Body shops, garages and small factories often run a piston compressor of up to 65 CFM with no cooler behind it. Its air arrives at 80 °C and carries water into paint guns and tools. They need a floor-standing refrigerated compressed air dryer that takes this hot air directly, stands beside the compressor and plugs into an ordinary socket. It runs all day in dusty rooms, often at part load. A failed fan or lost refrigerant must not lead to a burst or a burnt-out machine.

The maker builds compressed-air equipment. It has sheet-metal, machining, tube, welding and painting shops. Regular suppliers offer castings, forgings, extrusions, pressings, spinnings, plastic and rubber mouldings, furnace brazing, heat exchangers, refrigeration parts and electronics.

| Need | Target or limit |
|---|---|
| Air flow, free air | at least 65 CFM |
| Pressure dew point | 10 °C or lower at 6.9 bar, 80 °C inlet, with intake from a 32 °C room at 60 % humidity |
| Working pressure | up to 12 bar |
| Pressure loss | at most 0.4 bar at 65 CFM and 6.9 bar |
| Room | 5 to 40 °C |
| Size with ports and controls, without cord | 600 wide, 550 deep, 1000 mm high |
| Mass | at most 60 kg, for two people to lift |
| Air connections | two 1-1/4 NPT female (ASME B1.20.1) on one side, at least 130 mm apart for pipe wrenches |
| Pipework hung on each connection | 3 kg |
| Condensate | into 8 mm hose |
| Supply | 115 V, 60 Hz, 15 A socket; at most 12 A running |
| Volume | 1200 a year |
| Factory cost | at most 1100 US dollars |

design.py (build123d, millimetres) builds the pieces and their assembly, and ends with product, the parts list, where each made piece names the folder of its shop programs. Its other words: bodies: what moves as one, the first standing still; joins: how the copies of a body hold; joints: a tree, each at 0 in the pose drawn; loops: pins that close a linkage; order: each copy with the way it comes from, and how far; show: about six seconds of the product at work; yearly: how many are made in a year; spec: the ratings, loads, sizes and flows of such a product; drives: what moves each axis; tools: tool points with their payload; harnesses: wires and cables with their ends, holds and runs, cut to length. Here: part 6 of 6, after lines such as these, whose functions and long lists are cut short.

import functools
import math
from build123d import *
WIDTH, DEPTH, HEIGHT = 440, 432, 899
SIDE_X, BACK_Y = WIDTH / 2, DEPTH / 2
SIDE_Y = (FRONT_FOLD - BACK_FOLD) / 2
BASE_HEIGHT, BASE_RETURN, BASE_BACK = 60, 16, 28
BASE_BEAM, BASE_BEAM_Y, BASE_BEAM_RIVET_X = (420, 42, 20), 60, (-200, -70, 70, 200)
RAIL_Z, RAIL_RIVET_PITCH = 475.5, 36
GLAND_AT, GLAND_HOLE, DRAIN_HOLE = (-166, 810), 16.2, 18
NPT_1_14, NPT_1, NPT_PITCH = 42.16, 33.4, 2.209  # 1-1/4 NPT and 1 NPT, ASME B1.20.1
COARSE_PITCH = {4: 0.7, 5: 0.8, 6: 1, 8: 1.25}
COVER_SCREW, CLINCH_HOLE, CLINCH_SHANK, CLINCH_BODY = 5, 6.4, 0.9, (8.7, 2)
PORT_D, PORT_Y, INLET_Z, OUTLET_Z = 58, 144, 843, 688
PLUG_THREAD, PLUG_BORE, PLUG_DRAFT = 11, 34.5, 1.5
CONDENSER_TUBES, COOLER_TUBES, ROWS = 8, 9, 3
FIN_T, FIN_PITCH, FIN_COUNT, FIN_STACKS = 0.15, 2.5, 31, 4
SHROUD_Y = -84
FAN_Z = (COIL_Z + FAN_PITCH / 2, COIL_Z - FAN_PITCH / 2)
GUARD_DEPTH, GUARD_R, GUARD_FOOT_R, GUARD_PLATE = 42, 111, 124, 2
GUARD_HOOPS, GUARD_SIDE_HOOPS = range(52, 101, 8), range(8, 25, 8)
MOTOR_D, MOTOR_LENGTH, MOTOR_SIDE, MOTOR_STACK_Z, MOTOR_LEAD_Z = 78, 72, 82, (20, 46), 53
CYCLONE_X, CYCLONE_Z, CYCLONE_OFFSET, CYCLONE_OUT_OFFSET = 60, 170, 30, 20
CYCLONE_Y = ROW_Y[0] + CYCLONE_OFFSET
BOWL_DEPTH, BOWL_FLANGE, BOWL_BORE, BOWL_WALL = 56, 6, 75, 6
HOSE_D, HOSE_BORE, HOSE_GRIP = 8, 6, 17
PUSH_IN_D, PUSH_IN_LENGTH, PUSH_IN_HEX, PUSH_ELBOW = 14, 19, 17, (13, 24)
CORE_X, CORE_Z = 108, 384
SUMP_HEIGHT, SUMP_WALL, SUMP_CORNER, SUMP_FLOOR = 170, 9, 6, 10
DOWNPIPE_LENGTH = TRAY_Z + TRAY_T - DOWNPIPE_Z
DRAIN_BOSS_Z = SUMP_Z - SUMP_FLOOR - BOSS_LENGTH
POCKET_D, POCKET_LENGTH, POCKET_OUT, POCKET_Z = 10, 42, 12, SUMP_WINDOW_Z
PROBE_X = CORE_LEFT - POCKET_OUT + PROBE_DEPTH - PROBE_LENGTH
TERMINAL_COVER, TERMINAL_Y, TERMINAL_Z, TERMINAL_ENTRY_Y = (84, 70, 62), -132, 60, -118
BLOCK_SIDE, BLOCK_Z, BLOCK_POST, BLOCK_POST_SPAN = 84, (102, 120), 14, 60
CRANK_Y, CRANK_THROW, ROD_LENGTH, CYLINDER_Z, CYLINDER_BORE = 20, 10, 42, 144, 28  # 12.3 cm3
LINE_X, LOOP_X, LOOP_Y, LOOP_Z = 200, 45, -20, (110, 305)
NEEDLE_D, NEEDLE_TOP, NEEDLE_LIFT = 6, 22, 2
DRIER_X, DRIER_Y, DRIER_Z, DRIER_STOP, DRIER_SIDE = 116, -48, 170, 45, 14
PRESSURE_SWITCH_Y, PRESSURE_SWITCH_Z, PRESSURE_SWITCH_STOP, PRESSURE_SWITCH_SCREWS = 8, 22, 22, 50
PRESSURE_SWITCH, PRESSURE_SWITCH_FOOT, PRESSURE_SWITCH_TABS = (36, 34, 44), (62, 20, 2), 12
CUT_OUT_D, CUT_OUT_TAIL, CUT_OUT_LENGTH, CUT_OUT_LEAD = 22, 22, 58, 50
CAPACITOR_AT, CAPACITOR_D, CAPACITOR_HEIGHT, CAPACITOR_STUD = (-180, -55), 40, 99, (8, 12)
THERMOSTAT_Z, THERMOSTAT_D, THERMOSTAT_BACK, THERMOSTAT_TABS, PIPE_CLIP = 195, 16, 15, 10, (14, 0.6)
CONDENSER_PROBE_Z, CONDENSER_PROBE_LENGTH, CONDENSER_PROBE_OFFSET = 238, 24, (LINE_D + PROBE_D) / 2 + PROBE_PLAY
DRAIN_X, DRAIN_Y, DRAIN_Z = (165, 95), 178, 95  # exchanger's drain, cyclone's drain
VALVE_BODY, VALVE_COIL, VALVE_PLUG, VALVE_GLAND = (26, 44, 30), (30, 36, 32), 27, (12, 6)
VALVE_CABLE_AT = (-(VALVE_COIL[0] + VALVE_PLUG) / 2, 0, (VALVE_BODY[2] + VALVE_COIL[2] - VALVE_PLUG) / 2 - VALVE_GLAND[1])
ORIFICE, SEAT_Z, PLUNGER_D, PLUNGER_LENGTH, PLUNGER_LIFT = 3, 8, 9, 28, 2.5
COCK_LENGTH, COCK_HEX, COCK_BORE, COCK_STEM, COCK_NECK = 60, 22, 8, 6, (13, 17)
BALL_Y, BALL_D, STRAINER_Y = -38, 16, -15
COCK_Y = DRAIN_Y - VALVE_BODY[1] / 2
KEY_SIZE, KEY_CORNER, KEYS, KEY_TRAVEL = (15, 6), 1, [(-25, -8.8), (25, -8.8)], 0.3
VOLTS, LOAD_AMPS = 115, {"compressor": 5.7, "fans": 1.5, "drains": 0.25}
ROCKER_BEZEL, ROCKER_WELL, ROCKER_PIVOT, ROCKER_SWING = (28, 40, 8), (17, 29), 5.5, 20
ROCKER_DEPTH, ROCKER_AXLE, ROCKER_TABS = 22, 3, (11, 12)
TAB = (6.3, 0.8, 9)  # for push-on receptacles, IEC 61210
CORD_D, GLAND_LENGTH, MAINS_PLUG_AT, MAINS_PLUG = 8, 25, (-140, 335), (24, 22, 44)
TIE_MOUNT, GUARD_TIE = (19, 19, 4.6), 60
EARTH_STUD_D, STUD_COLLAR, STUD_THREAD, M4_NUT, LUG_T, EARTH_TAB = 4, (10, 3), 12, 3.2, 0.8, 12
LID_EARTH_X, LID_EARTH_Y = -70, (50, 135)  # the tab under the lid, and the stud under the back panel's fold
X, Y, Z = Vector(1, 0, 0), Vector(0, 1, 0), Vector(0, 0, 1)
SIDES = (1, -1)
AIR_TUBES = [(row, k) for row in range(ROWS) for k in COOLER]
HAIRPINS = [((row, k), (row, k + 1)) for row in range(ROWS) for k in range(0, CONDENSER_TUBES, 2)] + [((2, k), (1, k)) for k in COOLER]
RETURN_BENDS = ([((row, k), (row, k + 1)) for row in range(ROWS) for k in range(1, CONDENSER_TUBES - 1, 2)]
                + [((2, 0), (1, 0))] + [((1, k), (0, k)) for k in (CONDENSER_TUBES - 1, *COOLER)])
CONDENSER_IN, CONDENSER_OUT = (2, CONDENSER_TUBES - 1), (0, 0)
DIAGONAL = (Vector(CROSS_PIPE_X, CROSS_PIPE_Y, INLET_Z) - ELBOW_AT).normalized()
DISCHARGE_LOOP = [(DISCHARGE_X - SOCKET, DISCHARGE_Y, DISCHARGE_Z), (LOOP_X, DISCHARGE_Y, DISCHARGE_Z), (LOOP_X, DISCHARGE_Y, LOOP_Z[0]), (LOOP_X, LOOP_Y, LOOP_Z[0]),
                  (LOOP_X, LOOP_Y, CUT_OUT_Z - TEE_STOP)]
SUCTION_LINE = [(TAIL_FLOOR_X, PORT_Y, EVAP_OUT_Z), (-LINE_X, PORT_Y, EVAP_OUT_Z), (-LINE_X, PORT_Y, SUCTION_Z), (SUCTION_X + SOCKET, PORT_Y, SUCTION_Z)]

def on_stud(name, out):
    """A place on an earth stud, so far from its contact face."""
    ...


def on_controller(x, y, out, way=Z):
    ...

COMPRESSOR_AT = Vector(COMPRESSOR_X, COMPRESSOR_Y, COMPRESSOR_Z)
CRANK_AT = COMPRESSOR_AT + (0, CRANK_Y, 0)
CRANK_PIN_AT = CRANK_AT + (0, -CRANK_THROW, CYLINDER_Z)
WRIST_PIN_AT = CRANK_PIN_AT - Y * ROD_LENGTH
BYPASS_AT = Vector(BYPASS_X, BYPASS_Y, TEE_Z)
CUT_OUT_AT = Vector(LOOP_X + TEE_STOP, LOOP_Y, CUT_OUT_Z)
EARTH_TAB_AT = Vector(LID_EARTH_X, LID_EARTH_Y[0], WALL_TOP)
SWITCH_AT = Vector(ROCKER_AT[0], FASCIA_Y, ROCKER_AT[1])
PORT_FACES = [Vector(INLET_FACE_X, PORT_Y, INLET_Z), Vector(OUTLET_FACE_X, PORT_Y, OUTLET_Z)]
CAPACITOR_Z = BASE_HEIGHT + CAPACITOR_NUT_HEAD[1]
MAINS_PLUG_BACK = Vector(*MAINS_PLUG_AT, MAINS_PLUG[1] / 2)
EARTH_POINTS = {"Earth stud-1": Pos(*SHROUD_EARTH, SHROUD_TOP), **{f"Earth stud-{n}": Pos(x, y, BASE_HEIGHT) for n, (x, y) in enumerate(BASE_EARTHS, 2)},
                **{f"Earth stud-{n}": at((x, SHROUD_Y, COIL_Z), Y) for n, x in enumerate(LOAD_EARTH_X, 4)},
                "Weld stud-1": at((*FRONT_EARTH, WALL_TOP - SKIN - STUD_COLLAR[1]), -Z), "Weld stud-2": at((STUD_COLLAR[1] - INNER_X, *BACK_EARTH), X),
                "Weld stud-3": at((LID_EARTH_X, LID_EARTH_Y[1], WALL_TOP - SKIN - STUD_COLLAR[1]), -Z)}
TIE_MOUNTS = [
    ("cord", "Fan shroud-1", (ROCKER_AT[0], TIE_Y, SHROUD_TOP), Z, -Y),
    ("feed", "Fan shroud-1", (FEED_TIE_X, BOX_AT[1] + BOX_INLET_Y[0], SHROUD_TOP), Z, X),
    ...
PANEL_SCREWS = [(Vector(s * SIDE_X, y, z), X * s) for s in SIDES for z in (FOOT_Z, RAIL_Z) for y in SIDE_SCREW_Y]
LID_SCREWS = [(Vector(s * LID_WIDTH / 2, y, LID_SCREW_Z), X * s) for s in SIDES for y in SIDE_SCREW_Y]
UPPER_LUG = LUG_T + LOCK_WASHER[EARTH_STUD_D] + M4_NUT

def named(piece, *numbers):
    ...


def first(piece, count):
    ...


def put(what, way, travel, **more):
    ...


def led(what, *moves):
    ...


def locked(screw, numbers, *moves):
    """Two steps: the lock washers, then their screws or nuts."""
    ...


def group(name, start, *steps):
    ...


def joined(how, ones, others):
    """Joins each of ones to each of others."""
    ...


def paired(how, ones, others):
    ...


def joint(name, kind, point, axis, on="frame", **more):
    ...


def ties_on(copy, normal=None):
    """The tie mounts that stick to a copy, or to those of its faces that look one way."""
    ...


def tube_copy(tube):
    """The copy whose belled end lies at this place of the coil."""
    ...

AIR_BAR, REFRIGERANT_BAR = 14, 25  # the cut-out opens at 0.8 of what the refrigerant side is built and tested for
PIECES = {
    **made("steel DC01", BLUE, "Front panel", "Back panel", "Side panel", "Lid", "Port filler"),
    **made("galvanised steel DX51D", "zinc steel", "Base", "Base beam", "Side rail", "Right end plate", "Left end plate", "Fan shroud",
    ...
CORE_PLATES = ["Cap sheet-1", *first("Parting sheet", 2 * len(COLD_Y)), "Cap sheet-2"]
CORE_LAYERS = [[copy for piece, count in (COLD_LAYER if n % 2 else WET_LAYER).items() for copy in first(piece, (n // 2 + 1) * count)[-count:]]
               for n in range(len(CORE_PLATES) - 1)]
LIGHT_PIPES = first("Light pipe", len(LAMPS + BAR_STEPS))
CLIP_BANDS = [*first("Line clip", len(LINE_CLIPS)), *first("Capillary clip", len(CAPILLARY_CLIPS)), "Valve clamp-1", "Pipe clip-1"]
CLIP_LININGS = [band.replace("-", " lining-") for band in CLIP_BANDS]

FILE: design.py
SLEEVES = ["Suction sleeve-1", "Injection sleeve-1", "Capillary sleeve-1"]
CONDENSER_HAIRPINS = first("Hairpin", len(HAIRPINS) - COOLER_TUBES)
COOLER_HAIRPINS = first("Hairpin", len(HAIRPINS))[-COOLER_TUBES:]
STRAIGHT_TUBES, HEADER_STUBS = first("Straight tube", COOLER_TUBES), first("Header stub", COOLER_TUBES)
END_PLATES = ["Right end plate-1", "Left end plate-1"]
CONDENSER_STACKS, COOLER_STACKS = first("Condenser fins", FIN_STACKS), first("Aftercooler fins", FIN_STACKS)

JOINS = [
    *joined("glue", "Fascia-1", "Front panel-1"), *joined("glue", "Rating label-1", "Back panel-1"), *joined("glue", "Port gasket-1", "Port filler-1"),
    *paired("weld", [*first("Weld stud", 3), "Earth tab-1"], ["Front panel-1", "Back panel-1", "Back panel-1", "Lid-1"]),
    # clinch nuts and studs hold by the sheet that flows into their undercut, which is not drawn
    *paired("press", first("Frame nut", 8), [sheet for n in (1, 2) for sheet in ["Base-1"] * 2 + [f"Side rail-{n}"] * 2]),
    *joined("press", first("Compressor stud", 4) + named("Leg nut", 5, 6, 7, 8) + named("Earth stud", 2, 3), "Base-1"),
    *joined("press", first("Guard nut", 8) + named("Earth stud", 1, 4, 5), "Fan shroud-1"),
    *paired("press", first("Coil nut", 4) + first("Leg nut", 4), 2 * [plate for plate in END_PLATES for _ in SIDES]),
    # rivet nuts are upset behind the sheet, and the coil's tubes are expanded into fins and end plates
    *paired("crimp", first("Rivet nut", 4) + ["Capacitor nut-1"], named("Side panel", 1, 1, 2, 2) + ["Base-1"]),
    *joined("crimp", CONDENSER_HAIRPINS, CONDENSER_STACKS + END_PLATES),
    *joined("crimp", COOLER_HAIRPINS + STRAIGHT_TUBES, COOLER_STACKS + END_PLATES),
    # the turbulators go in stretched, and spring out against the tubes' walls
    *paired("press", first("Turbulator", len(AIR_TUBES)), map(tube_copy, AIR_TUBES)),
    # the coil's joints are torch brazed, not soft soldered
    *[[f"Return bend-{n}", tube_copy(tube), "solder"] for n, pair in enumerate(RETURN_BENDS, 1) for tube in pair],
    *paired("solder", HEADER_STUBS, COOLER_HAIRPINS),
    *joined("solder", HEADER_STUBS + ["Header plug-1"], "Inlet header-1"),
    *joined("solder", STRAIGHT_TUBES + ["Header plug-2"], "Outlet header-1"),
    *joined("glue", first("Air seal", 2), "Fan shroud-1"),
    *[[f"Tie mount-{n}", host, "glue"] for n, (_, host, *_) in enumerate(TIE_MOUNTS, 1)],
    # the rings of the compression fittings bite into the pipes and swage them onto their liners; their nuts can be undone
    *paired("crimp", first("Pipe coupling", 4) + first("Pipe liner", 4), 2 * ["Inlet header-1", "Cross pipe-1", "Outlet header-1", "Cross pipe-1"]),
    # the core is furnace brazed
    *[join for n, layer in enumerate(CORE_LAYERS) for join in joined("braze", layer, CORE_PLATES[n:n + 2])],
    # the TIG seams run all round each tank and the separator, across the bars and parting sheets too
    *joined("weld", ["Inlet tank-1", "Outlet tank-1", "Riser tank-1", "Separator body-1"], first("Cap sheet", 2)),
    *paired("weld", first("Tank cap", 6), [f"{tank} tank-1" for tank in ("Inlet", "Outlet", "Riser") for _ in SIDES]),
    *paired("weld", first("Evaporator cap", 4), named("Evaporator tank", 1, 1, 2, 2)),
    *paired("weld", first("Evaporator cap", 4), named("Cap sheet", 1, 2, 1, 2)),
    *paired("weld", [*first("Transition stub", 2), "Weld boss-1"], ["Evaporator tank-1", "Evaporator tank-2", "Separator floor-1"]),
    *joined("weld", ["Separator floor-1", "Separator tray-1", "Demister stand-1", "Riser tank-1", "Probe pocket-1", *named("Mounting post", 1, 2)], "Separator body-1"),
    *joined("weld", ["Separator tray-1", "Demister ring-1"], "Downpipe-1"),
    *joined("weld", named("Mounting post", 3, 4), "Cap sheet-2"),
    *paired("weld", ["Inlet neck-1", "Outlet port-1", "Port bracket-1"], ["Inlet tank-1", "Outlet tank-1", "Inlet port-1"]),
    *joined("glue", "Front insulation-1", "Rear insulation-1"),
    *paired("glue", first("Post spacer", 4), first("Mounting post", 4)),
    *joined("glue", "Dew point probe-1", "Probe pocket-1"),  # it lies in heat paste behind a plug of mastic, and pulls out
    # the refrigerant lines are torch brazed, not soft soldered
    *joined("solder", "Discharge loop-1", ["Compressor-1", "Discharge tee-2"]),
    *joined("solder", "Discharge link-1", first("Discharge tee", 2)), *joined("solder", "Pressure cutout-1", "Discharge tee-2"),
    *joined("solder", "Discharge line-1", ["Discharge tee-1", tube_copy(CONDENSER_IN)]),
    *joined("solder", "Bypass line-1", ["Discharge tee-1", "Bypass valve-1"]),
    *joined("solder", "Injection pipe-1", ["Transition tail-1", "Bypass valve-1", "Capillary-1"]),
    *joined("solder", "Suction line-1", ["Transition tail-2", "Compressor-1", "Access valve-1"]),
    *joined("solder", "Filter drier-1", ["Liquid line-1", "Capillary-1", "Switch line-1"]),
    *paired("solder", ["Liquid line-1", "Switch line-1"], [tube_copy(CONDENSER_OUT), "Pressure switch-1"]),
    *paired("glue", [*SLEEVES, "Capillary tape-1"], ["Suction line-1", "Injection pipe-1", "Capillary-1", "Capillary-1"]),
    *paired("clamp", CLIP_LININGS, [*["Discharge line-1"] * 2, "Liquid line-1", *["Capillary-1"] * 2, "Bypass valve-1", "Cross pipe-1"]),
    *paired("snap", ["Thermostat-1", "Condenser probe-1"], ["Discharge loop-1", "Liquid line-1"]),
    *joined("snap", "Power switch-1", "Front panel-1"),
    *joined("glue", ["Display window-1", *LIGHT_PIPES], "Controller case-1"),
    *joined("solder", first("Key switch", 2), "Display board-1"),
    *paired("press", first("Key cap", 2), first("Key plunger", 2)),
]

BODIES = {
    "frame": ["Base-1"],
    **{name: [f"{piece}-{n}" for piece in ("Fan shaft", "Fan hub", "Impeller", "Set screw")] + named("Hub rivet", 3 * n - 2, 3 * n - 1, 3 * n)
       for n, name in enumerate(("aftercooler fan", "condenser fan"), 1)},
    "compressor": ["Compressor crank-1"], "connecting rod": ["Compressor rod-1"], "piston": ["Compressor piston-1"],
    "bypass needle": ["Bypass needle-1"],
    "exchanger drain": ["Drain plunger-1"], "cyclone drain": ["Drain plunger-2"],
    "exchanger service valve": ["Service handle-1"], "cyclone service valve": ["Service handle-2"],
    "rocker": ["Power rocker-1"],
    "set key": ["Key plunger-1", "Key cap-1"], "drain test key": ["Key plunger-2", "Key cap-2"],
    "inlet plug": ["Shipping plug-1"], "outlet plug": ["Shipping plug-2"],
    "lid": ["Lid-1", "Earth tab-1"], "access panel": ["Side panel-1", *named("Rivet nut", 1, 2)], "left panel": ["Side panel-2", *named("Rivet nut", 3, 4)],
    # each washer is loose on its screw, and comes away with it
    **{f"{cover.lower()} screw {n}": [f"{cover} screw-{n}", f"{cover} washer-{n}"] for cover, count in (("Lid", 4), ("Panel", 8)) for n in range(1, count + 1)},
}

PLUG_OUT = 360 * math.ceil(PLUG_THREAD / NPT_PITCH + 1)
SCREW_OUT, LID_OFF, PANEL_OFF = 360 * 17, 150, 250
LID_SCREWS_OUT = {f"lid screw {n}": SCREW_OUT for n in (1, 2, 3, 4)}
SIDE_COVERS = {1: "access panel", -1: "left panel"}
PANEL_SCREWS_OUT = {s: {f"panel screw {n}": SCREW_OUT for n, (_, way) in enumerate(PANEL_SCREWS, 1) if way.X == s} for s in SIDES}
JOINTS = [
    *[joint(name, "hinge", (0, SHROUD_Y, z), -Y) for name, z in zip(("aftercooler fan", "condenser fan"), FAN_Z)],
    joint("compressor", "hinge", CRANK_AT + Z * sum(BLOCK_Z) / 2, Z),
    joint("connecting rod", "hinge", CRANK_PIN_AT, Z, on="compressor"),
    joint("piston", "slide", WRIST_PIN_AT, Y, range=[0, 2 * CRANK_THROW]),
    # the valves' own springs, and the bypass valve's diaphragm, are not drawn
    joint("bypass needle", "slide", BYPASS_AT, -X, range=[0, NEEDLE_LIFT], holds_by="load"),
    *[joint(f"{name} drain", "slide", (x, DRAIN_Y, DRAIN_Z + SEAT_Z), Z, range=[0, PLUNGER_LIFT]) for name, x in zip(("exchanger", "cyclone"), DRAIN_X)],
    *[joint(f"{name} service valve", "hinge", (x, COCK_Y + BALL_Y, DRAIN_Z), -X, range=[0, 90], holds_by=[f"Service handle-{n}", f"Service valve-{n}"])
      for n, (name, x) in enumerate(zip(("exchanger", "cyclone"), DRAIN_X), 1)],
    # the rocker snaps over by its own spring, and the keys return by the domes of their switches
    joint("rocker", "hinge", SWITCH_AT - Y * ROCKER_PIVOT, -X, range=[0, ROCKER_SWING], holds_by=["Power rocker-1", "Power switch-1"]),
    *[joint(name, "slide", on_controller(x, y, 0).position, Y, range=[0, KEY_TRAVEL], holds_by="hand") for name, (x, y) in zip(("set key", "drain test key"), KEYS)],
    *[joint(f"{name} plug", "screw", face, X, pitch=NPT_PITCH, range=[0, PLUG_OUT], comes_out=True) for name, face in zip(("inlet", "outlet"), PORT_FACES)],
    joint("lid", "slide", Z * HEIGHT, Z, range=[0, LID_OFF], comes_out=True, holds_by="hand", after=LID_SCREWS_OUT),
    *[joint(name, "slide", (s * SIDE_X, SIDE_Y, RAIL_Z), X * s, range=[0, PANEL_OFF], comes_out=True, after={**LID_SCREWS_OUT, **PANEL_SCREWS_OUT[s], "lid": LID_OFF})
      for s, name in SIDE_COVERS.items()],
    *[joint(f"lid screw {n}", "screw", seat, way, on=SIDE_COVERS[way.X], pitch=COARSE_PITCH[COVER_SCREW], range=[0, SCREW_OUT], comes_out=True)
      for n, (seat, way) in enumerate(LID_SCREWS, 1)],
    *[joint(f"panel screw {n}", "screw", seat, way, pitch=COARSE_PITCH[COVER_SCREW], range=[0, SCREW_OUT], comes_out=True)
      for n, (seat, way) in enumerate(PANEL_SCREWS, 1)],
]

DRIVES = [
    *[{"joint": name, "by": [f"Fan motor-{n}", f"Fan shaft-{n}"], "rated": 0.13, "peak": 0.17, "speed": 2600 * 6, "brake": False}
      for n, name in enumerate(("aftercooler fan", "condenser fan"), 1)],
    {"joint": "compressor", "by": ["Compressor-1", "Compressor crank-1"], "rated": 1.1, "peak": 2.5, "speed": 3500 * 6, "brake": False},
    *[{"joint": f"{name} drain", "by": [f"Drain valve-{n}", f"Drain plunger-{n}"], "rated": 15, "peak": 20, "speed": 150, "brake": False}
      for n, name in enumerate(("exchanger", "cyclone"), 1)],
]

# Painting, leak tests, evacuating and charging with R134a lie between these steps
ORDER = [
    group("core", CORE_PLATES[0], *[put(copy, Y, 20) for layer, plate in zip(CORE_LAYERS, CORE_PLATES[1:]) for copy in (*layer, plate)]),
    group("separator", "Separator body-1",
          group("downpipe", "Separator tray-1", put("Downpipe-1", -Z, 20), put("Demister ring-1", -Z, DOWNPIPE_LENGTH)), put("@downpipe", Z, SUMP_HEIGHT)),
    # both copper lines are brazed on, and the exchanger is leak tested, before any foam goes on
    group("exchanger", "@core",
          put("@separator", -Z, 20), put("Demister-1", -Z, SUMP_HEIGHT + 10), put("Demister stand-1", -Z, SUMP_HEIGHT), put("Separator floor-1", -Z, 20),
          put("Inlet tank-1", Z, 20), put(named("Tank cap", 1, 2), Z, 50), put("Inlet neck-1", Z, 20),
          put(["Outlet tank-1", "Riser tank-1"], X, 20), put(named("Tank cap", 3, 4, 5, 6), X, 50), put("Outlet port-1", X, 20),
          put(first("Evaporator tank", 2), -X, 20), put(first("Evaporator cap", 4), -X, 30), put("Weld boss-1", -Z, 20),
          *[put([f"Transition stub-{n}", f"Transition tail-{n}"], -X, 20) for n in (1, 2)],
          put("Probe pocket-1", -X, 180), put(first("Mounting post", 4), Y, 20),
          put("Injection pipe-1", -X, 20), group("suction", "Suction line-1", put("Access valve-1", Z, 20)), put("@suction", -X, 80),
          led("Dew point probe-1", -X * 80, Y * 80), put("Hose elbow-1", -Z, 20), put("Elbow-1", Z, 30), put("Pipe coupling-2", DIAGONAL, 30),
          put("Front insulation-1", -Y, 70), put("Rear insulation-1", Y, 90), put(first("Post spacer", 4), Y, 20),
          *[put(tie, way, 20) for tie, way in zip(ties_on("Front insulation-1"), (-X, -Y))],
          group("filler", "Port filler-1", put("Port gasket-1", -X, 20)), put("@filler", X, 70)),
    *[group(f"fan {n}", [f"Fan motor-{n}", f"Fan shaft-{n}"],
            put(f"Fan guard-{n}", -Y, 70), *locked("Motor screw", range(4 * n - 3, 4 * n + 1), -Y * 70),
            group(f"impeller {n}", f"Fan hub-{n}", put(f"Impeller-{n}", -Y, 40), put(named("Hub rivet", 3 * n - 2, 3 * n - 1, 3 * n), -Y, 20)),
            put(f"@impeller {n}", -Y, 50), put(f"Set screw-{n}", X, 130)) for n in (1, 2)],
    group("shroud", "Fan shroud-1", put(first("Guard nut", 8), -Y, 140), put("Earth stud-1", -Z, 30), put(named("Earth stud", 4, 5), -Y, 140),
          put("Plenum partition-1", -Y, 140), put(first("Partition screw", 2), Y, 20)),

    group("coil", "Left end plate-1",
          *[put(stack, X, 20) for stack in CONDENSER_STACKS], *[put(stack, Z, 20) for stack in COOLER_STACKS], put("Right end plate-1", X, 20),
          led(named("Coil nut", 1, 2), Y * 3, X * 30), led(named("Coil nut", 3, 4), Y * 3, -X * 30),
          led(named("Leg nut", 1, 2), Z * 3, X * 30), led(named("Leg nut", 3, 4), Z * 3, -X * 30),
          put(CONDENSER_HAIRPINS + COOLER_HAIRPINS + STRAIGHT_TUBES, -X, 360), put(first("Turbulator", len(AIR_TUBES)), X, 340),
          put(first("Return bend", len(RETURN_BENDS)) + HEADER_STUBS, X, 30),
          put("Inlet header-1", X, 30), led("Header plug-1", -Z * 8, X * 40), put("Outlet header-1", -X, 30), put("Header plug-2", Z, 50),
          put("Pipe liner-1", Y, 40), put("Pipe liner-3", X, 40), put("@shroud", Y, 420),
          put(first("Shroud screw", 6), Y, 20), put(named("Shroud screw", 7, 8), Z, 20),
          put("@fan 1", Y, 50), put("@fan 2", Y, 50), *locked("Guard screw", range(1, 9), Y * 60),
          *[put(ties_on("Fan shroud-1", up), up, 20) for up in (Z, Y, -Z)], put("Junction box-1", Z, 20), put(first("Box screw", 2), Z, 70),
          put(named("Box grommet", 1, 2, 3), Y, 20), put(named("Box grommet", 4, 5), -X, 20),
          put("Power board-1", Z, 60), put(first("Board screw", 4), Z, 60)),
    group("cyclone", "Cyclone head-1", put("Vortex tube-1", -Z, 90),
          group("bowl", "Cyclone bowl-1", put("Cyclone baffle-1", Z, 60), put(first("Baffle screw", 2), Z, 60), put("Bowl ring-1", Z, 30), put("Hose elbow-2", -Z, 20)),
          put("@bowl", -Z, 50), put(named("Pipe coupling", 3, 4), -X, 30)),
    group("inlet", "Inlet port-1", put("Port bracket-1", -X, 20), put("Street elbow-1", -X, 50), put("Pipe coupling-1", -Y, 30)),
    group("back", "Back panel-1", led("Weld stud-2", X * 5, -Y * 110), led("Weld stud-3", -Z * 5, -Y * 50),
          led("@inlet", -X * 70, -Y * 130), put(first("Flange rivet", 3), X, 80),
          put("Exchanger strap-1", -Y, 130), put(named("Flange rivet", *range(4, 10)), Y, 20),
          put("Cord gland-1", Y, 20), put("Gland nut-1", -Y, 130), put("Rating label-1", X, 20)),
    *[group(f"drain {n}", [f"Drain valve-{n}", f"Drain plunger-{n}"],
            put([f"Service valve-{n}", f"Service handle-{n}"], -Y, 20), put(f"Hose fitting-{n}", -Y, 20), put(f"Hose fitting-{n + 2}", Y, 20),
            put(f"Drain bracket-{n}", -Z, 20), put(named("Valve screw", 2 * n - 1, 2 * n), -Z, 40)) for n in (1, 2)],
    group("cross pipe", "Cross pipe-1", put("Pipe liner-2", -DIAGONAL, 40), put("Pipe liner-4", X, 140)),
    group("discharge", "Discharge loop-1", put("Discharge tee-2", Z, 20), put("Discharge link-1", Z, 20), put("Discharge tee-1", Z, 20),
          put("Bypass line-1", -Y, 20), put("Pressure cutout-1", X, 20), put("Discharge line-1", Z, 20)),
    group("display", "Display board-1", *[put([f"Key switch-{n}", f"Key plunger-{n}"], -Y, 20) for n in (1, 2)], put(first("Key cap", 2), -Y, 20)),
    group("front", "Front panel-1", led("Weld stud-1", -Z * 5, Y * 30), put("Fascia-1", -Y, 20), put(["Power switch-1", "Power rocker-1", "Switch hood-1"], -Y, 50),
          put("Controller case-1", -Y, 40), put(LIGHT_PIPES, -Y, 20), put("Display window-1", -Y, 20), put("@display", Y, 70), put("Controller cover-1", Y, 60),
          put("Controller stirrup-1", Y, 60), put(first("Controller screw", 2), Y, 60)),

    {"put": ["Base-1"]},
    put("Base beam-1", -Z, 70, turn={"at": [0, BASE_BEAM_Y, BASE_HEIGHT], "axis": list(Z), "angle": 30}), put(first("Beam rivet", 4), Z, 20),
    put(first("Compressor stud", 4) + named("Leg nut", 5, 6, 7, 8) + named("Earth stud", 2, 3), -Z, 45),
    put(named("Frame nut", 1, 2), -X, 30), put(named("Frame nut", 5, 6), X, 30),
    put(ties_on("Base-1"), Z, 20), put("Capacitor nut-1", Z, 20), put("Start capacitor-1", Z, 20),
    group("compressor unit", ["Compressor-1", "Compressor crank-1", "Compressor rod-1", "Compressor piston-1"],
          put(first("Compressor grommet", 4), -Z, 30), put(first("Grommet sleeve", 4), -Z, 40), put(ties_on("Compressor-1"), -Y, 20)),
    put("@compressor unit", Z, 110),
    *[led(named(f"Compressor {piece}", n, n + 1), Z * 20, X * s * 230) for piece in ("washer", "nut") for n, s in zip((1, 3), SIDES)],
    put("@back", Y, 170), put(named("Base rivet", 5, 6), X, 20), put(named("Base rivet", 7, 8), -X, 20),
    *locked("Earth nut", [3], Z * 50, -Y * 80, -X * 60), *locked("Earth nut", [7], X * 20, -Y * 110, -X * 60),
    led("@exchanger", -X * 10, -Y * 450), *locked("Post screw", range(1, 5), Y * 20),
    led("@cross pipe", DIAGONAL * 30, -Y * 330),
    put("Right leg-1", X, 70), *locked("Leg screw", (5, 6), Z * 20),
    put("@coil", -Y, 330), *locked("Leg screw", (1, 2), -Z * 20),
    led("Left leg-1", X * 160, -Y * 140), *locked("Leg screw", (7, 8), Z * 20),
    *locked("Leg screw", [4], -Z * 15, Y * 30, -X * 70), *locked("Leg screw", [3], -Z * 15, -X * 70),
    led("Cyclone beam-1", -Z * 20, -Y * 140), put(named("Beam screw", 1, 2), X, 20), put(named("Beam screw", 3, 4), -X, 20),
    led("@cyclone", X * 30, -Y * 130),
    led("Saddle-1", Z * 40, Y * 75, X * 330), put("U bolt-1", -Y, 140), *[led(first(f"U bolt {piece}", 2), Y * 55, X * 320) for piece in ("washer", "nut")],
    led("Pipe stay-1", Y * 70, -X * 80), led(first("Stay screw", 2), Y * 25, -X * 80),
    led(["Bypass valve-1", "Bypass needle-1"], -Z * 12, Y * 25, -X * 160),
    put("Liquid line-1", X, 120),
    group("drier", "Filter drier-1", put("Capillary-1", -Z, 300)), led("@drier", -Z * 20, Y * 35, X * 380),
    led("@discharge", X * 12, Y * 35, X * 320),
    led("Switch line-1", -Z * 12, Y * 60, X * 120), led("Pressure switch-1", Y * 15, Z * 10, X * 150), led(first("Switch screw", 2), Z * 70, X * 150),
    # the drains go in by the way that they come out for service: through the right side
    led("@drain 2", -Y * 20, Z * 8, X * 70, -Y * 50, X * 35, -Y * 55, X * 100), led("@drain 1", -Y * 20, Z * 8, -Y * 50, X * 35, -Y * 55, X * 100),
    led(named("Bracket screw", 1, 2), Z * 20, X * 150), put(named("Bracket screw", 3, 4), Y, 20),
    # sleeves, tape and cushioned clips go on once the last joint is brazed
    *[{"put": [copy], "in_place": "opened"} for copy in SLEEVES], {"put": ["Capillary tape-1"], "in_place": "wound"},
    *[{"put": list(clip), "in_place": "opened"} for clip in zip(CLIP_BANDS, CLIP_LININGS)],
    led(first("Clip screw", 3), Y * 25, X * 70), led("Clip screw-4", Y * 140, X * 180), led("Clip screw-5", Y * 140, -X * 180),
    put("Clip screw-6", -X, 60), led(first("Clamp screw", 2), Y * 40, -X * 80),
    led(ties_on("Right leg-1"), Y * 20, X * 70), led("Thermostat-1", -X * 15, -Y * 15, -X * 280), led("Condenser probe-1", Y * 15, X * 120),
    *[step for n, s in enumerate(SIDES) for step in (
        group(f"rail {n + 1}", f"Side rail-{n + 1}", put(named("Frame nut", 4 * n + 3, 4 * n + 4), X * -s, 20)),
        led(f"@rail {n + 1}", -Y * 22, X * s * 30), put(named("Rail rivet", 4 * n + 3, 4 * n + 4), X * s, 20))],
    put(first("Air seal", 2), -Y, 100),
    put("Mains plug-1", Z, 20), *locked("Earth nut", [1], Z * 130), *locked("Earth nut", [9], Z * 130), *locked("Earth nut", [8], -Z * 20, -Y * 50, Z * 50),
    *[step for n in (2, 10) for step in locked("Earth nut", [n], Z * 20, -Y * 160)], *locked("Earth nut", (4, 5), Y * 60, X * 170),
    put("Junction lid-1", Z, 80), put(first("Box lid screw", 4), Z, 80),
    put("@front", -Y, 80), *locked("Coil screw", range(1, 5), -Y * 20), put(named("Base rivet", 1, 2), X, 20), put(named("Base rivet", 3, 4), -X, 20),
    *locked("Earth nut", [6], -Z * 20, Y * 35, Z * 50),
    *[step for n, s in enumerate(SIDES) for step in (
        group(f"side {n + 1}", f"Side panel-{n + 1}", put(named("Rivet nut", 2 * n + 1, 2 * n + 2), X * s, 20)),
        put(named("Rail rivet", 4 * n + 1, 4 * n + 2), X * s, 20),
        put(f"@side {n + 1}", X * s, 90), *locked("Panel screw", range(4 * n + 1, 4 * n + 5), X * s * 20))],
    group("lid", "Lid-1", put("Earth tab-1", -Z, 30)), put("@lid", Z, 40), *locked("Lid screw", (1, 2), X * 20), *locked("Lid screw", (3, 4), -X * 20),
    put(first("Shipping plug", 2), X, 20),
]


def end(on, by, point, out, row=None, **more):
    return {"on": on, "by": by, "at": list(point), "out": list(out), **({"row": list(row)} if row else {}), **more}


def on_board(board, ref, **more):
    return {"board": f"{board} board-1", "ref": ref, **more}


def earth_lug(name, height, out, **more):
    return end(name, "ring M4", on_stud(name, height).position, out, Plane(EARTH_POINTS[name]).z_dir, **more)


def rocker_tabs(row):
    return end("Power switch-1", "spade 6.3", SWITCH_AT + (0, ROCKER_DEPTH + TAB[2], row * ROCKER_TABS[1] / 2), Y, X, pitch=ROCKER_TABS[0], after="Coil screw-1")


def compressor_terminals(x):
    return end("Compressor-1", "screw", COMPRESSOR_AT + (x, TERMINAL_ENTRY_Y, TERMINAL_Z + TERMINAL_COVER[1] / 2), Z, X, pitch=4)


def mounts(run, bundle):
    """The ties on the mounts of a run, named a, b, c and on."""
    places = [(n, Vector(face) + up * (TIE_MOUNT[2] + bundle / 2), along) for n, (name, _, face, up, along) in enumerate(TIE_MOUNTS, 1) if name == run]
    return {letter: {"tie": f"Tie mount-{n}", "at": list(point), "along": list(along)} for letter, (n, point, along) in zip("abcdefgh", places)}


def on_hoop(n, side, height, along):
    """A tie on a hoop of a fan's guard, so far from the motor's axis."""
    return {"tie": f"Fan guard-{n}", "at": [side, SHROUD_Y + GUARD_DEPTH, FAN_Z[n - 1] + height], "along": list(along)}


def on_guard(n, side, up, bundle):
    return {"tie": f"Fan guard-{n}", "at": [side * GUARD_TIE, SHROUD_Y + GUARD_DEPTH - GUARD_PLATE + bundle / 2, FAN_Z[n - 1] + up * GUARD_TIE], "along": list(-Z)}


def three_wires(live, terminal, load, amps):
    """Live and neutral from the board, and earth from a stud."""
    starts = (f"board.{terminal}", "board.2", "earth.1")
    return [[net, start, f"{load}.{n}", f"0.75 mm2 {colour}", amps * (net != "PE")] for n, (net, start, colour) in enumerate(zip((live, "N", "PE"), starts, MAINS_COLOURS), 1)]


def harness(name, ends, holds, runs, after="Mains plug-1", **more):
    return {"name": name, "after": after, "ends": ends, "holds": holds, "runs": runs, **more}


def sleeved(*runs):
    return [{"via": run, "cover": "sleeve"} for run in runs]


def drain_hose(name, n, mouth, way, *run):
    fitting = (DRAIN_X[n - 1], COCK_Y - COCK_LENGTH - PUSH_IN_LENGTH, DRAIN_Z)
    return harness(f"{name} drain hose", {"elbow": end(f"Hose elbow-{n}", "fitting", mouth, way), "valve": end(f"Hose fitting-{n}", "fitting", fitting, -Y)}, {},
                   [["elbow", *run, "valve"]], "Condenser probe-1",
                   cables=[{"kind": "white PA12 pressure hose, wall 1.5, 17 bar at 60 C", "d": HOSE_D, "from": "elbow", "to": "valve"}])


# Supplies: 115 V 60 Hz, 7.5 A from the plug by the mains cord, both poles of the rocker and the feed; 5 V, 0.1 A from the power board by the display link.
# Compressor, 520 W: compressor relay and compressor harness, through thermostat, high-pressure cut-out and loss-of-charge switch; its own relay works the start capacitor.
# The controller holds the compressor relay from three minutes after switching on; over 70 C at the condenser probe it drops it, and lights the alarm until it is switched off.
# Fans, 2 x 75 W: 2.5 A fuse and fan harness; the aftercooler's runs whenever the rocker is on, the condenser's is cycled by the fan relay on the condenser probe.
# Drain coils, 2 x 8 W: drain relay and drain harness. They share a 1 A fuse with the 5 V supply, so that the compressor stops when it blows.
# Dew point probe and condenser probe: probe harness to the display board.
# Earth: the cord's lug lies under its own nut on the shroud, and wires of the cord's size lead on to the front panel and the base.
# Fans and drains have studs on the shroud, compressor and back panel on the base, the lid on the back panel; no earth passes through a board.
MAINS_COLOURS, MAINS_AMPS, RUN_AMPS = ("black", "white", "green-yellow"), sum(LOAD_AMPS.values()), LOAD_AMPS["compressor"]
HARNESSES = [
    drain_hose("Exchanger", 1, (CORE_X, PORT_Y - PUSH_ELBOW[1], DRAIN_BOSS_Z - PUSH_ELBOW[0]), -Y, 198, [135, 30, 135]),
    drain_hose("Cyclone", 2, (CYCLONE_X, CYCLONE_Y + PUSH_ELBOW[1], CYCLONE_Z - BOWL_DEPTH - PUSH_ELBOW[0]), Y, 220, [66, -50, 97], [84, 10, 95]),
    harness("Mains cord",
            {"plug": end("Mains plug-1", "mould", MAINS_PLUG_BACK, X), "strip": {"by": "strip", "at": [-115, -45, 790], "along": list(-Y)},
             "rocker": rocker_tabs(-1), "earth": earth_lug("Earth stud-1", 0, -Y)},
            {"gland": {"by": "Cord gland-1", "at": [GLAND_AT[0], BACK_Y + 8, GLAND_AT[1]], "along": list(-Y)}, **mounts("cord", 6.2)},
            [["plug", 1500, [110, 335, 5], [150, 295, 5], [110, 255, 5], [-110, 258, 6], [GLAND_AT[0], 275, 80], [GLAND_AT[0], 285, 740], "gland",
              285, "strip", 54, "a", 90, "rocker"], ["a", 115, [-90, -152, 786], "earth"]],
            cables=[{"kind": "3x1.5 cable", "d": CORD_D, "from": "plug", "to": "strip",
                     "cores": [[net, str(n), str(n), colour, MAINS_AMPS * (net != "PE")] for n, (net, colour) in enumerate(zip(("L_IN", "N_IN", "PE"), MAINS_COLOURS), 1)]}],
            wires=[["L_IN", "strip.1", "rocker.1", "1.5 mm2 black", MAINS_AMPS], ["N_IN", "strip.2", "rocker.2", "1.5 mm2 white", MAINS_AMPS],
                   ["PE", "strip.3", "earth.1", "1.5 mm2 green-yellow"]]),
    harness("Feed", {"rocker": rocker_tabs(1), "board": on_board("Power", "J1", out=list(-X))}, mounts("feed", 5.2),
            [["rocker", 145, [-90, -140, 822], "a", 75, [35, -126, 803], "board"]],
            wires=[["L", "rocker.1", "board.1", "1.5 mm2 black", MAINS_AMPS], ["N", "rocker.2", "board.2", "1.5 mm2 white", MAINS_AMPS]]),
    harness("Front bond", {"shroud": earth_lug("Earth stud-1", UPPER_LUG + LUG_T, -X, after="Earth nut-1"), "panel": earth_lug("Weld stud-1", 0, Y, after="Coil screw-1")}, {},
            [["shroud", 155, [-95, -114, 805], [-100, -135, 880], "panel"]], wires=[["PE", "shroud.1", "panel.1", "1.5 mm2 green-yellow"]]),
    harness("Back bond", {"base": earth_lug("Earth stud-3", 0, Y), "panel": earth_lug("Weld stud-2", 0, -Z)}, {},
            [["base", 72, [-200, 182, 73], "panel"]], "Base rivet-8", wires=[["PE", "base.1", "panel.1", "1.5 mm2 green-yellow"]]),
    harness("Lid bond", {"panel": earth_lug("Weld stud-3", 0, -Y), "lid": end("Earth tab-1", "spade 6.3", EARTH_TAB_AT - Z * EARTH_TAB, -Z)}, {},
            [["panel", 270, [LID_EARTH_X, 100, 850], [LID_EARTH_X, 75, 770], [LID_EARTH_X, 50, 820], "lid"]], wires=[["PE", "panel.1", "lid.1", "1.5 mm2 green-yellow flex"]]),
    harness("Display link", {"display": on_board("Display", "J1", after="Coil screw-1"), "board": on_board("Power", "J5")}, {},
            sleeved(["display", 117, [0, -158, 812], [35, -151, 803], "board"]),
            wires=[[net, f"board.{n}", f"display.{n}", f"AWG24 {colour}", 0.1]
                   for n, (net, colour) in enumerate((("+5V", "red"), ("COMP", "brown"), ("FAN", "yellow"), ("DRAIN", "blue"), ("GND", "black")), 1)]),
    harness("Compressor harness",
            {"board": on_board("Power", "J2", out=list(Y)),
             "shroud": earth_lug("Earth stud-1", UPPER_LUG, Y, after="Earth nut-1"), "base": earth_lug("Earth stud-2", 0, -X),
             "earth": earth_lug("Earth stud-2", UPPER_LUG, Y, after="Earth nut-2"),
             "thermostat": end("Thermostat-1", "spade 6.3", (LOOP_X - THERMOSTAT_BACK - TAB[2], LOOP_Y, THERMOSTAT_Z), -X, Z, pitch=THERMOSTAT_TABS),
             "cutout": end("Pressure cutout-1", "lead", CUT_OUT_AT + (CUT_OUT_LEAD, CUT_OUT_D / 2, 0), Y),
             "switch": end("Pressure switch-1", "spade 6.3", (DRIER_X, PRESSURE_SWITCH_Y, BASE_HEIGHT + PRESSURE_SWITCH[2] + TAB[2]), Z, Y, pitch=PRESSURE_SWITCH_TABS),
             "compressor": compressor_terminals(15)},
            {"hoop": on_hoop(1, 0, GUARD_HOOPS[-1], -X), "a": on_guard(1, -1, 1, 7), "b": on_guard(1, -1, -1, 7), "c": on_guard(2, -1, 1, 7), "d": on_guard(2, -1, -1, 7),
             "fork": {"at": [-GUARD_TIE, -38, 250], "along": list(-Z)}, "cover": mounts("base earth", 5.2)["a"],
             "jacket": mounts("limits", 6.6)["a"], "limits": {"at": [102, 45, 245], "along": list(-Y)}},
            sleeved(["board", 120, [68, -84, 803], [52, -50, 788], "hoop", 85, "a", 125, "b", 120, "c", 125, "d", 125, "fork", 80, "compressor"],
                    ["fork", 105, [-35, -32, 205], "thermostat"], ["fork", 200, [-35, -30, 225], [15, 12, 248], [28, 58, 260], "jacket", 66, "limits", 58, "cutout"],
                    ["limits", 140, [112, 15, 215], "switch"])
            + [["a", 110, [-62, -55, 775], "shroud"], ["fork", 120, "cover", 115, [-35, -66, 75], "base"], ["cover", 135, [-30, -45, 85], [10, -38, 70], "earth"]],
            wires=[["COMP_L", "board.1", "thermostat.1", "1.5 mm2 black", RUN_AMPS], ["L_COOL", "thermostat.2", "cutout.1", "1.5 mm2 red", RUN_AMPS],
                   ["L_LIMIT", "cutout.2", "switch.1", "1.5 mm2 red", RUN_AMPS],
                   ["L_SAFE", "switch.2", "compressor.1", "1.5 mm2 brown", RUN_AMPS], ["N", "board.2", "compressor.2", "1.5 mm2 white", RUN_AMPS],
                   ["PE", "shroud.1", "base.1", "1.5 mm2 green-yellow"], ["PE", "earth.1", "compressor.3", "1.5 mm2 green-yellow"]]),
    harness("Capacitor leads",
            {"capacitor": end("Start capacitor-1", "lead", (*CAPACITOR_AT, CAPACITOR_Z + CAPACITOR_HEIGHT), Z),
             "compressor": compressor_terminals(-22)}, {},
            sleeved(["capacitor", 150, [-140, -45, 215], "compressor"]),
            wires=[[f"START_{n}", f"capacitor.{n}", f"compressor.{n}", "1.5 mm2 black"] for n in (1, 2)]),
    harness("Fan harness",
            {"board": on_board("Power", "J3", out=list(Y)), "earth": earth_lug("Earth stud-4", 0, -X),
             **{f"fan{n}": end(f"Fan motor-{n}", "lead", (MOTOR_D / 2, SHROUD_Y + GUARD_DEPTH + MOTOR_LEAD_Z, z), X) for n, z in enumerate(FAN_Z, 1)}},
            {"a": on_guard(1, 1, 1, 7.4), "b": on_guard(1, 1, -1, 5.4), "c": on_guard(2, 1, 1, 5.4)},
            sleeved(["board", 130, [95, -84, 803], [85, -48, 785], "a", 125, "b", 120, "c", 120, [78, -5, FAN_Z[1] + 10], "fan2"], ["a", 120, [78, -5, FAN_Z[0] + 10], "fan1"])
            + [["b", 105, [50, -42, 560], [46, -70, 546], "earth"]],
            wires=three_wires("FANS", 3, "fan1", LOAD_AMPS["fans"] / 2) + three_wires("FAN_L", 1, "fan2", LOAD_AMPS["fans"] / 2)),
    harness("Drain harness",
            {"board": on_board("Power", "J4", out=list(Y)), "earth": earth_lug("Earth stud-5", 0, Z),
             **{f"coil{n}": end(f"Drain valve-{n}", "lead", Vector(x, DRAIN_Y, DRAIN_Z) + VALVE_CABLE_AT, -Z) for n, x in enumerate(DRAIN_X, 1)}},
            mounts("drains", 7.4),
            sleeved(["board", 125, [122, -84, 803], [130, -56, 785], "a", 128, "b", 128, "c", 128, "d", 175, [141, -52, 312], [152, -28, 265],
                     "e", 95, "f", 90, [166, -36, 76], "g", 95, [160, 40, 69], "h", 120, [138, 112, 72], [138, 150, 86], "coil1"],
                    ["h", 160, [75, 120, 70], [66, 160, 75], "coil2"]) + [["b", 85, [122, -76, 578], "earth"]],
            wires=[wire for n in (1, 2) for wire in three_wires("DRAIN_L", 1, f"coil{n}", LOAD_AMPS["drains"] / 2)]),
    harness("Probe harness",
            {"display": on_board("Display", "J2", after="Coil screw-1"), "dew": end("Dew point probe-1", "lead", (PROBE_X, PORT_Y, POCKET_Z), -X),
             "condenser": end("Condenser probe-1", "lead", (DRIER_X, DRIER_Y + CONDENSER_PROBE_OFFSET, CONDENSER_PROBE_Z + CONDENSER_PROBE_LENGTH / 2), Z)},
            {**mounts("probes", 4), "side": on_hoop(2, -GUARD_HOOPS[-2], 0, -Z), "hoop": on_hoop(2, 0, -GUARD_HOOPS[3], X)},
            sleeved(["display", 125, [-40, -140, 820], "a", 150, [-45, -72, 783], [-120, -74, 765], "b", 128, "c", 128, "d", 95, [-118, -45, 458], "side",
                     140, [-75, -28, 392], [-42, -28, 365], "hoop", 180, [55, -36, 335], [100, -52, 305], "condenser"],
                    ["hoop", 165, [22, -15, 356], "e", 105, [-4, 128, 368], [0, 143, 348], "dew"]),
            wires=[["DEW", "display.1", "dew.1", "AWG24 blue"], ["GND", "display.2", "dew.2", "AWG24 black"],
                   ["COND", "display.3", "condenser.1", "AWG24 red"], ["GND", "display.4", "condenser.2", "AWG24 black"]]),
]

# The compressor sweeps 2.6 m3/h, and takes about 1 kW out of the evaporator at 1 C; each fan moves about 650 m3/h with 32 W at its shaft.
# Aftercooler, condenser and the core's wet side have 3.5, 3.1 and 2 m2.
# Air of 80 C and 6.9 bar, in a room of 32 C, leaves with a dew point of about 4, 5 and 9 C at 66, 75 and 88 CFM
# if it was drawn in at 20 C and 65 % humidity, and of about 4, 8 and 14 C if at 32 C and 60 %.
product = {
    "name": "High-inlet-temperature refrigerated compressed air dryer, 75 CFM",
    "yearly": 1200,
    "pieces": PIECES,
    "bodies": BODIES,
    "joins": JOINS,
    "joints": JOINTS,
    "loops": [{"between": ["connecting rod", "piston"], "at": list(WRIST_PIN_AT), "axis": list(Z)}],
    "drives": DRIVES,
    # each port carries its share of the user's pipework
    "tools": [{"on": f"{name} port-1", "at": list(face), "payload_kg": 3} for name, face in zip(("Inlet", "Outlet"), PORT_FACES)],
    "harnesses": HARNESSES,
    "order": ORDER,
    "show": [
        {"move": {"inlet plug": PLUG_OUT, "outlet plug": PLUG_OUT}, "seconds": 1.2},
        {"move": {**LID_SCREWS_OUT, **PANEL_SCREWS_OUT[1]}, "seconds": 0.5},
        {"move": {"lid": LID_OFF}, "seconds": 0.5},
        {"move": {"access panel": PANEL_OFF}, "seconds": 0.7},
        {"move": {"rocker": ROCKER_SWING, "set key": KEY_TRAVEL}, "seconds": 0.4},
        {"move": {"compressor": 1440, "aftercooler fan": 1080, "condenser fan": 1080, "bypass needle": NEEDLE_LIFT}, "seconds": 3, "steady": True},
        {"move": {"set key": 0, "drain test key": KEY_TRAVEL, "exchanger drain": PLUNGER_LIFT, "cyclone drain": PLUNGER_LIFT}, "seconds": 0.5},
        {"move": {"exchanger service valve": 90, "cyclone service valve": 90}, "seconds": 0.6},
    ],
    "spec": {
        "size": [None, None, HEIGHT],
        "grams": 45000,
        "volts": VOLTS, "watts": 700,
        "loads": [{"in": copy, "bar": AIR_BAR} for copy in ("Inlet header-1", "Cross pipe-1", "Cyclone bowl-1", "Separator body-1", "Inlet port-1")]
                 + [{"in": copy, "bar": REFRIGERANT_BAR} for copy in ("Hairpin-1", "Discharge line-1")],
        "flows": [
            {"of": "compressed air", "bar": AIR_BAR, "in": list(PORT_FACES[0] - X * 15), "out": list(PORT_FACES[1] - X * 15)},
            *[{"of": "water", "bar": AIR_BAR, "in": [x, COCK_Y - COCK_LENGTH - 10, DRAIN_Z], "out": [x, COCK_Y + VALVE_BODY[1] + 10, DRAIN_Z], "bore": 2,
               "open": {f"{name} drain": PLUNGER_LIFT}, "shut": {f"{name} drain": 0}} for name, x in zip(("exchanger", "cyclone"), DRAIN_X)],
            {"of": "refrigerant R134a", "bar": REFRIGERANT_BAR, "in": list(DISCHARGE_LOOP[0]), "out": list(SUCTION_LINE[-1])},
        ],
        "mates": [["Inlet port-1", "1-1/4 NPT"], ["Outlet port-1", "1-1/4 NPT"], ["Hose fitting-3", "push-in 8"], ["Hose fitting-4", "push-in 8"]],
    },
}
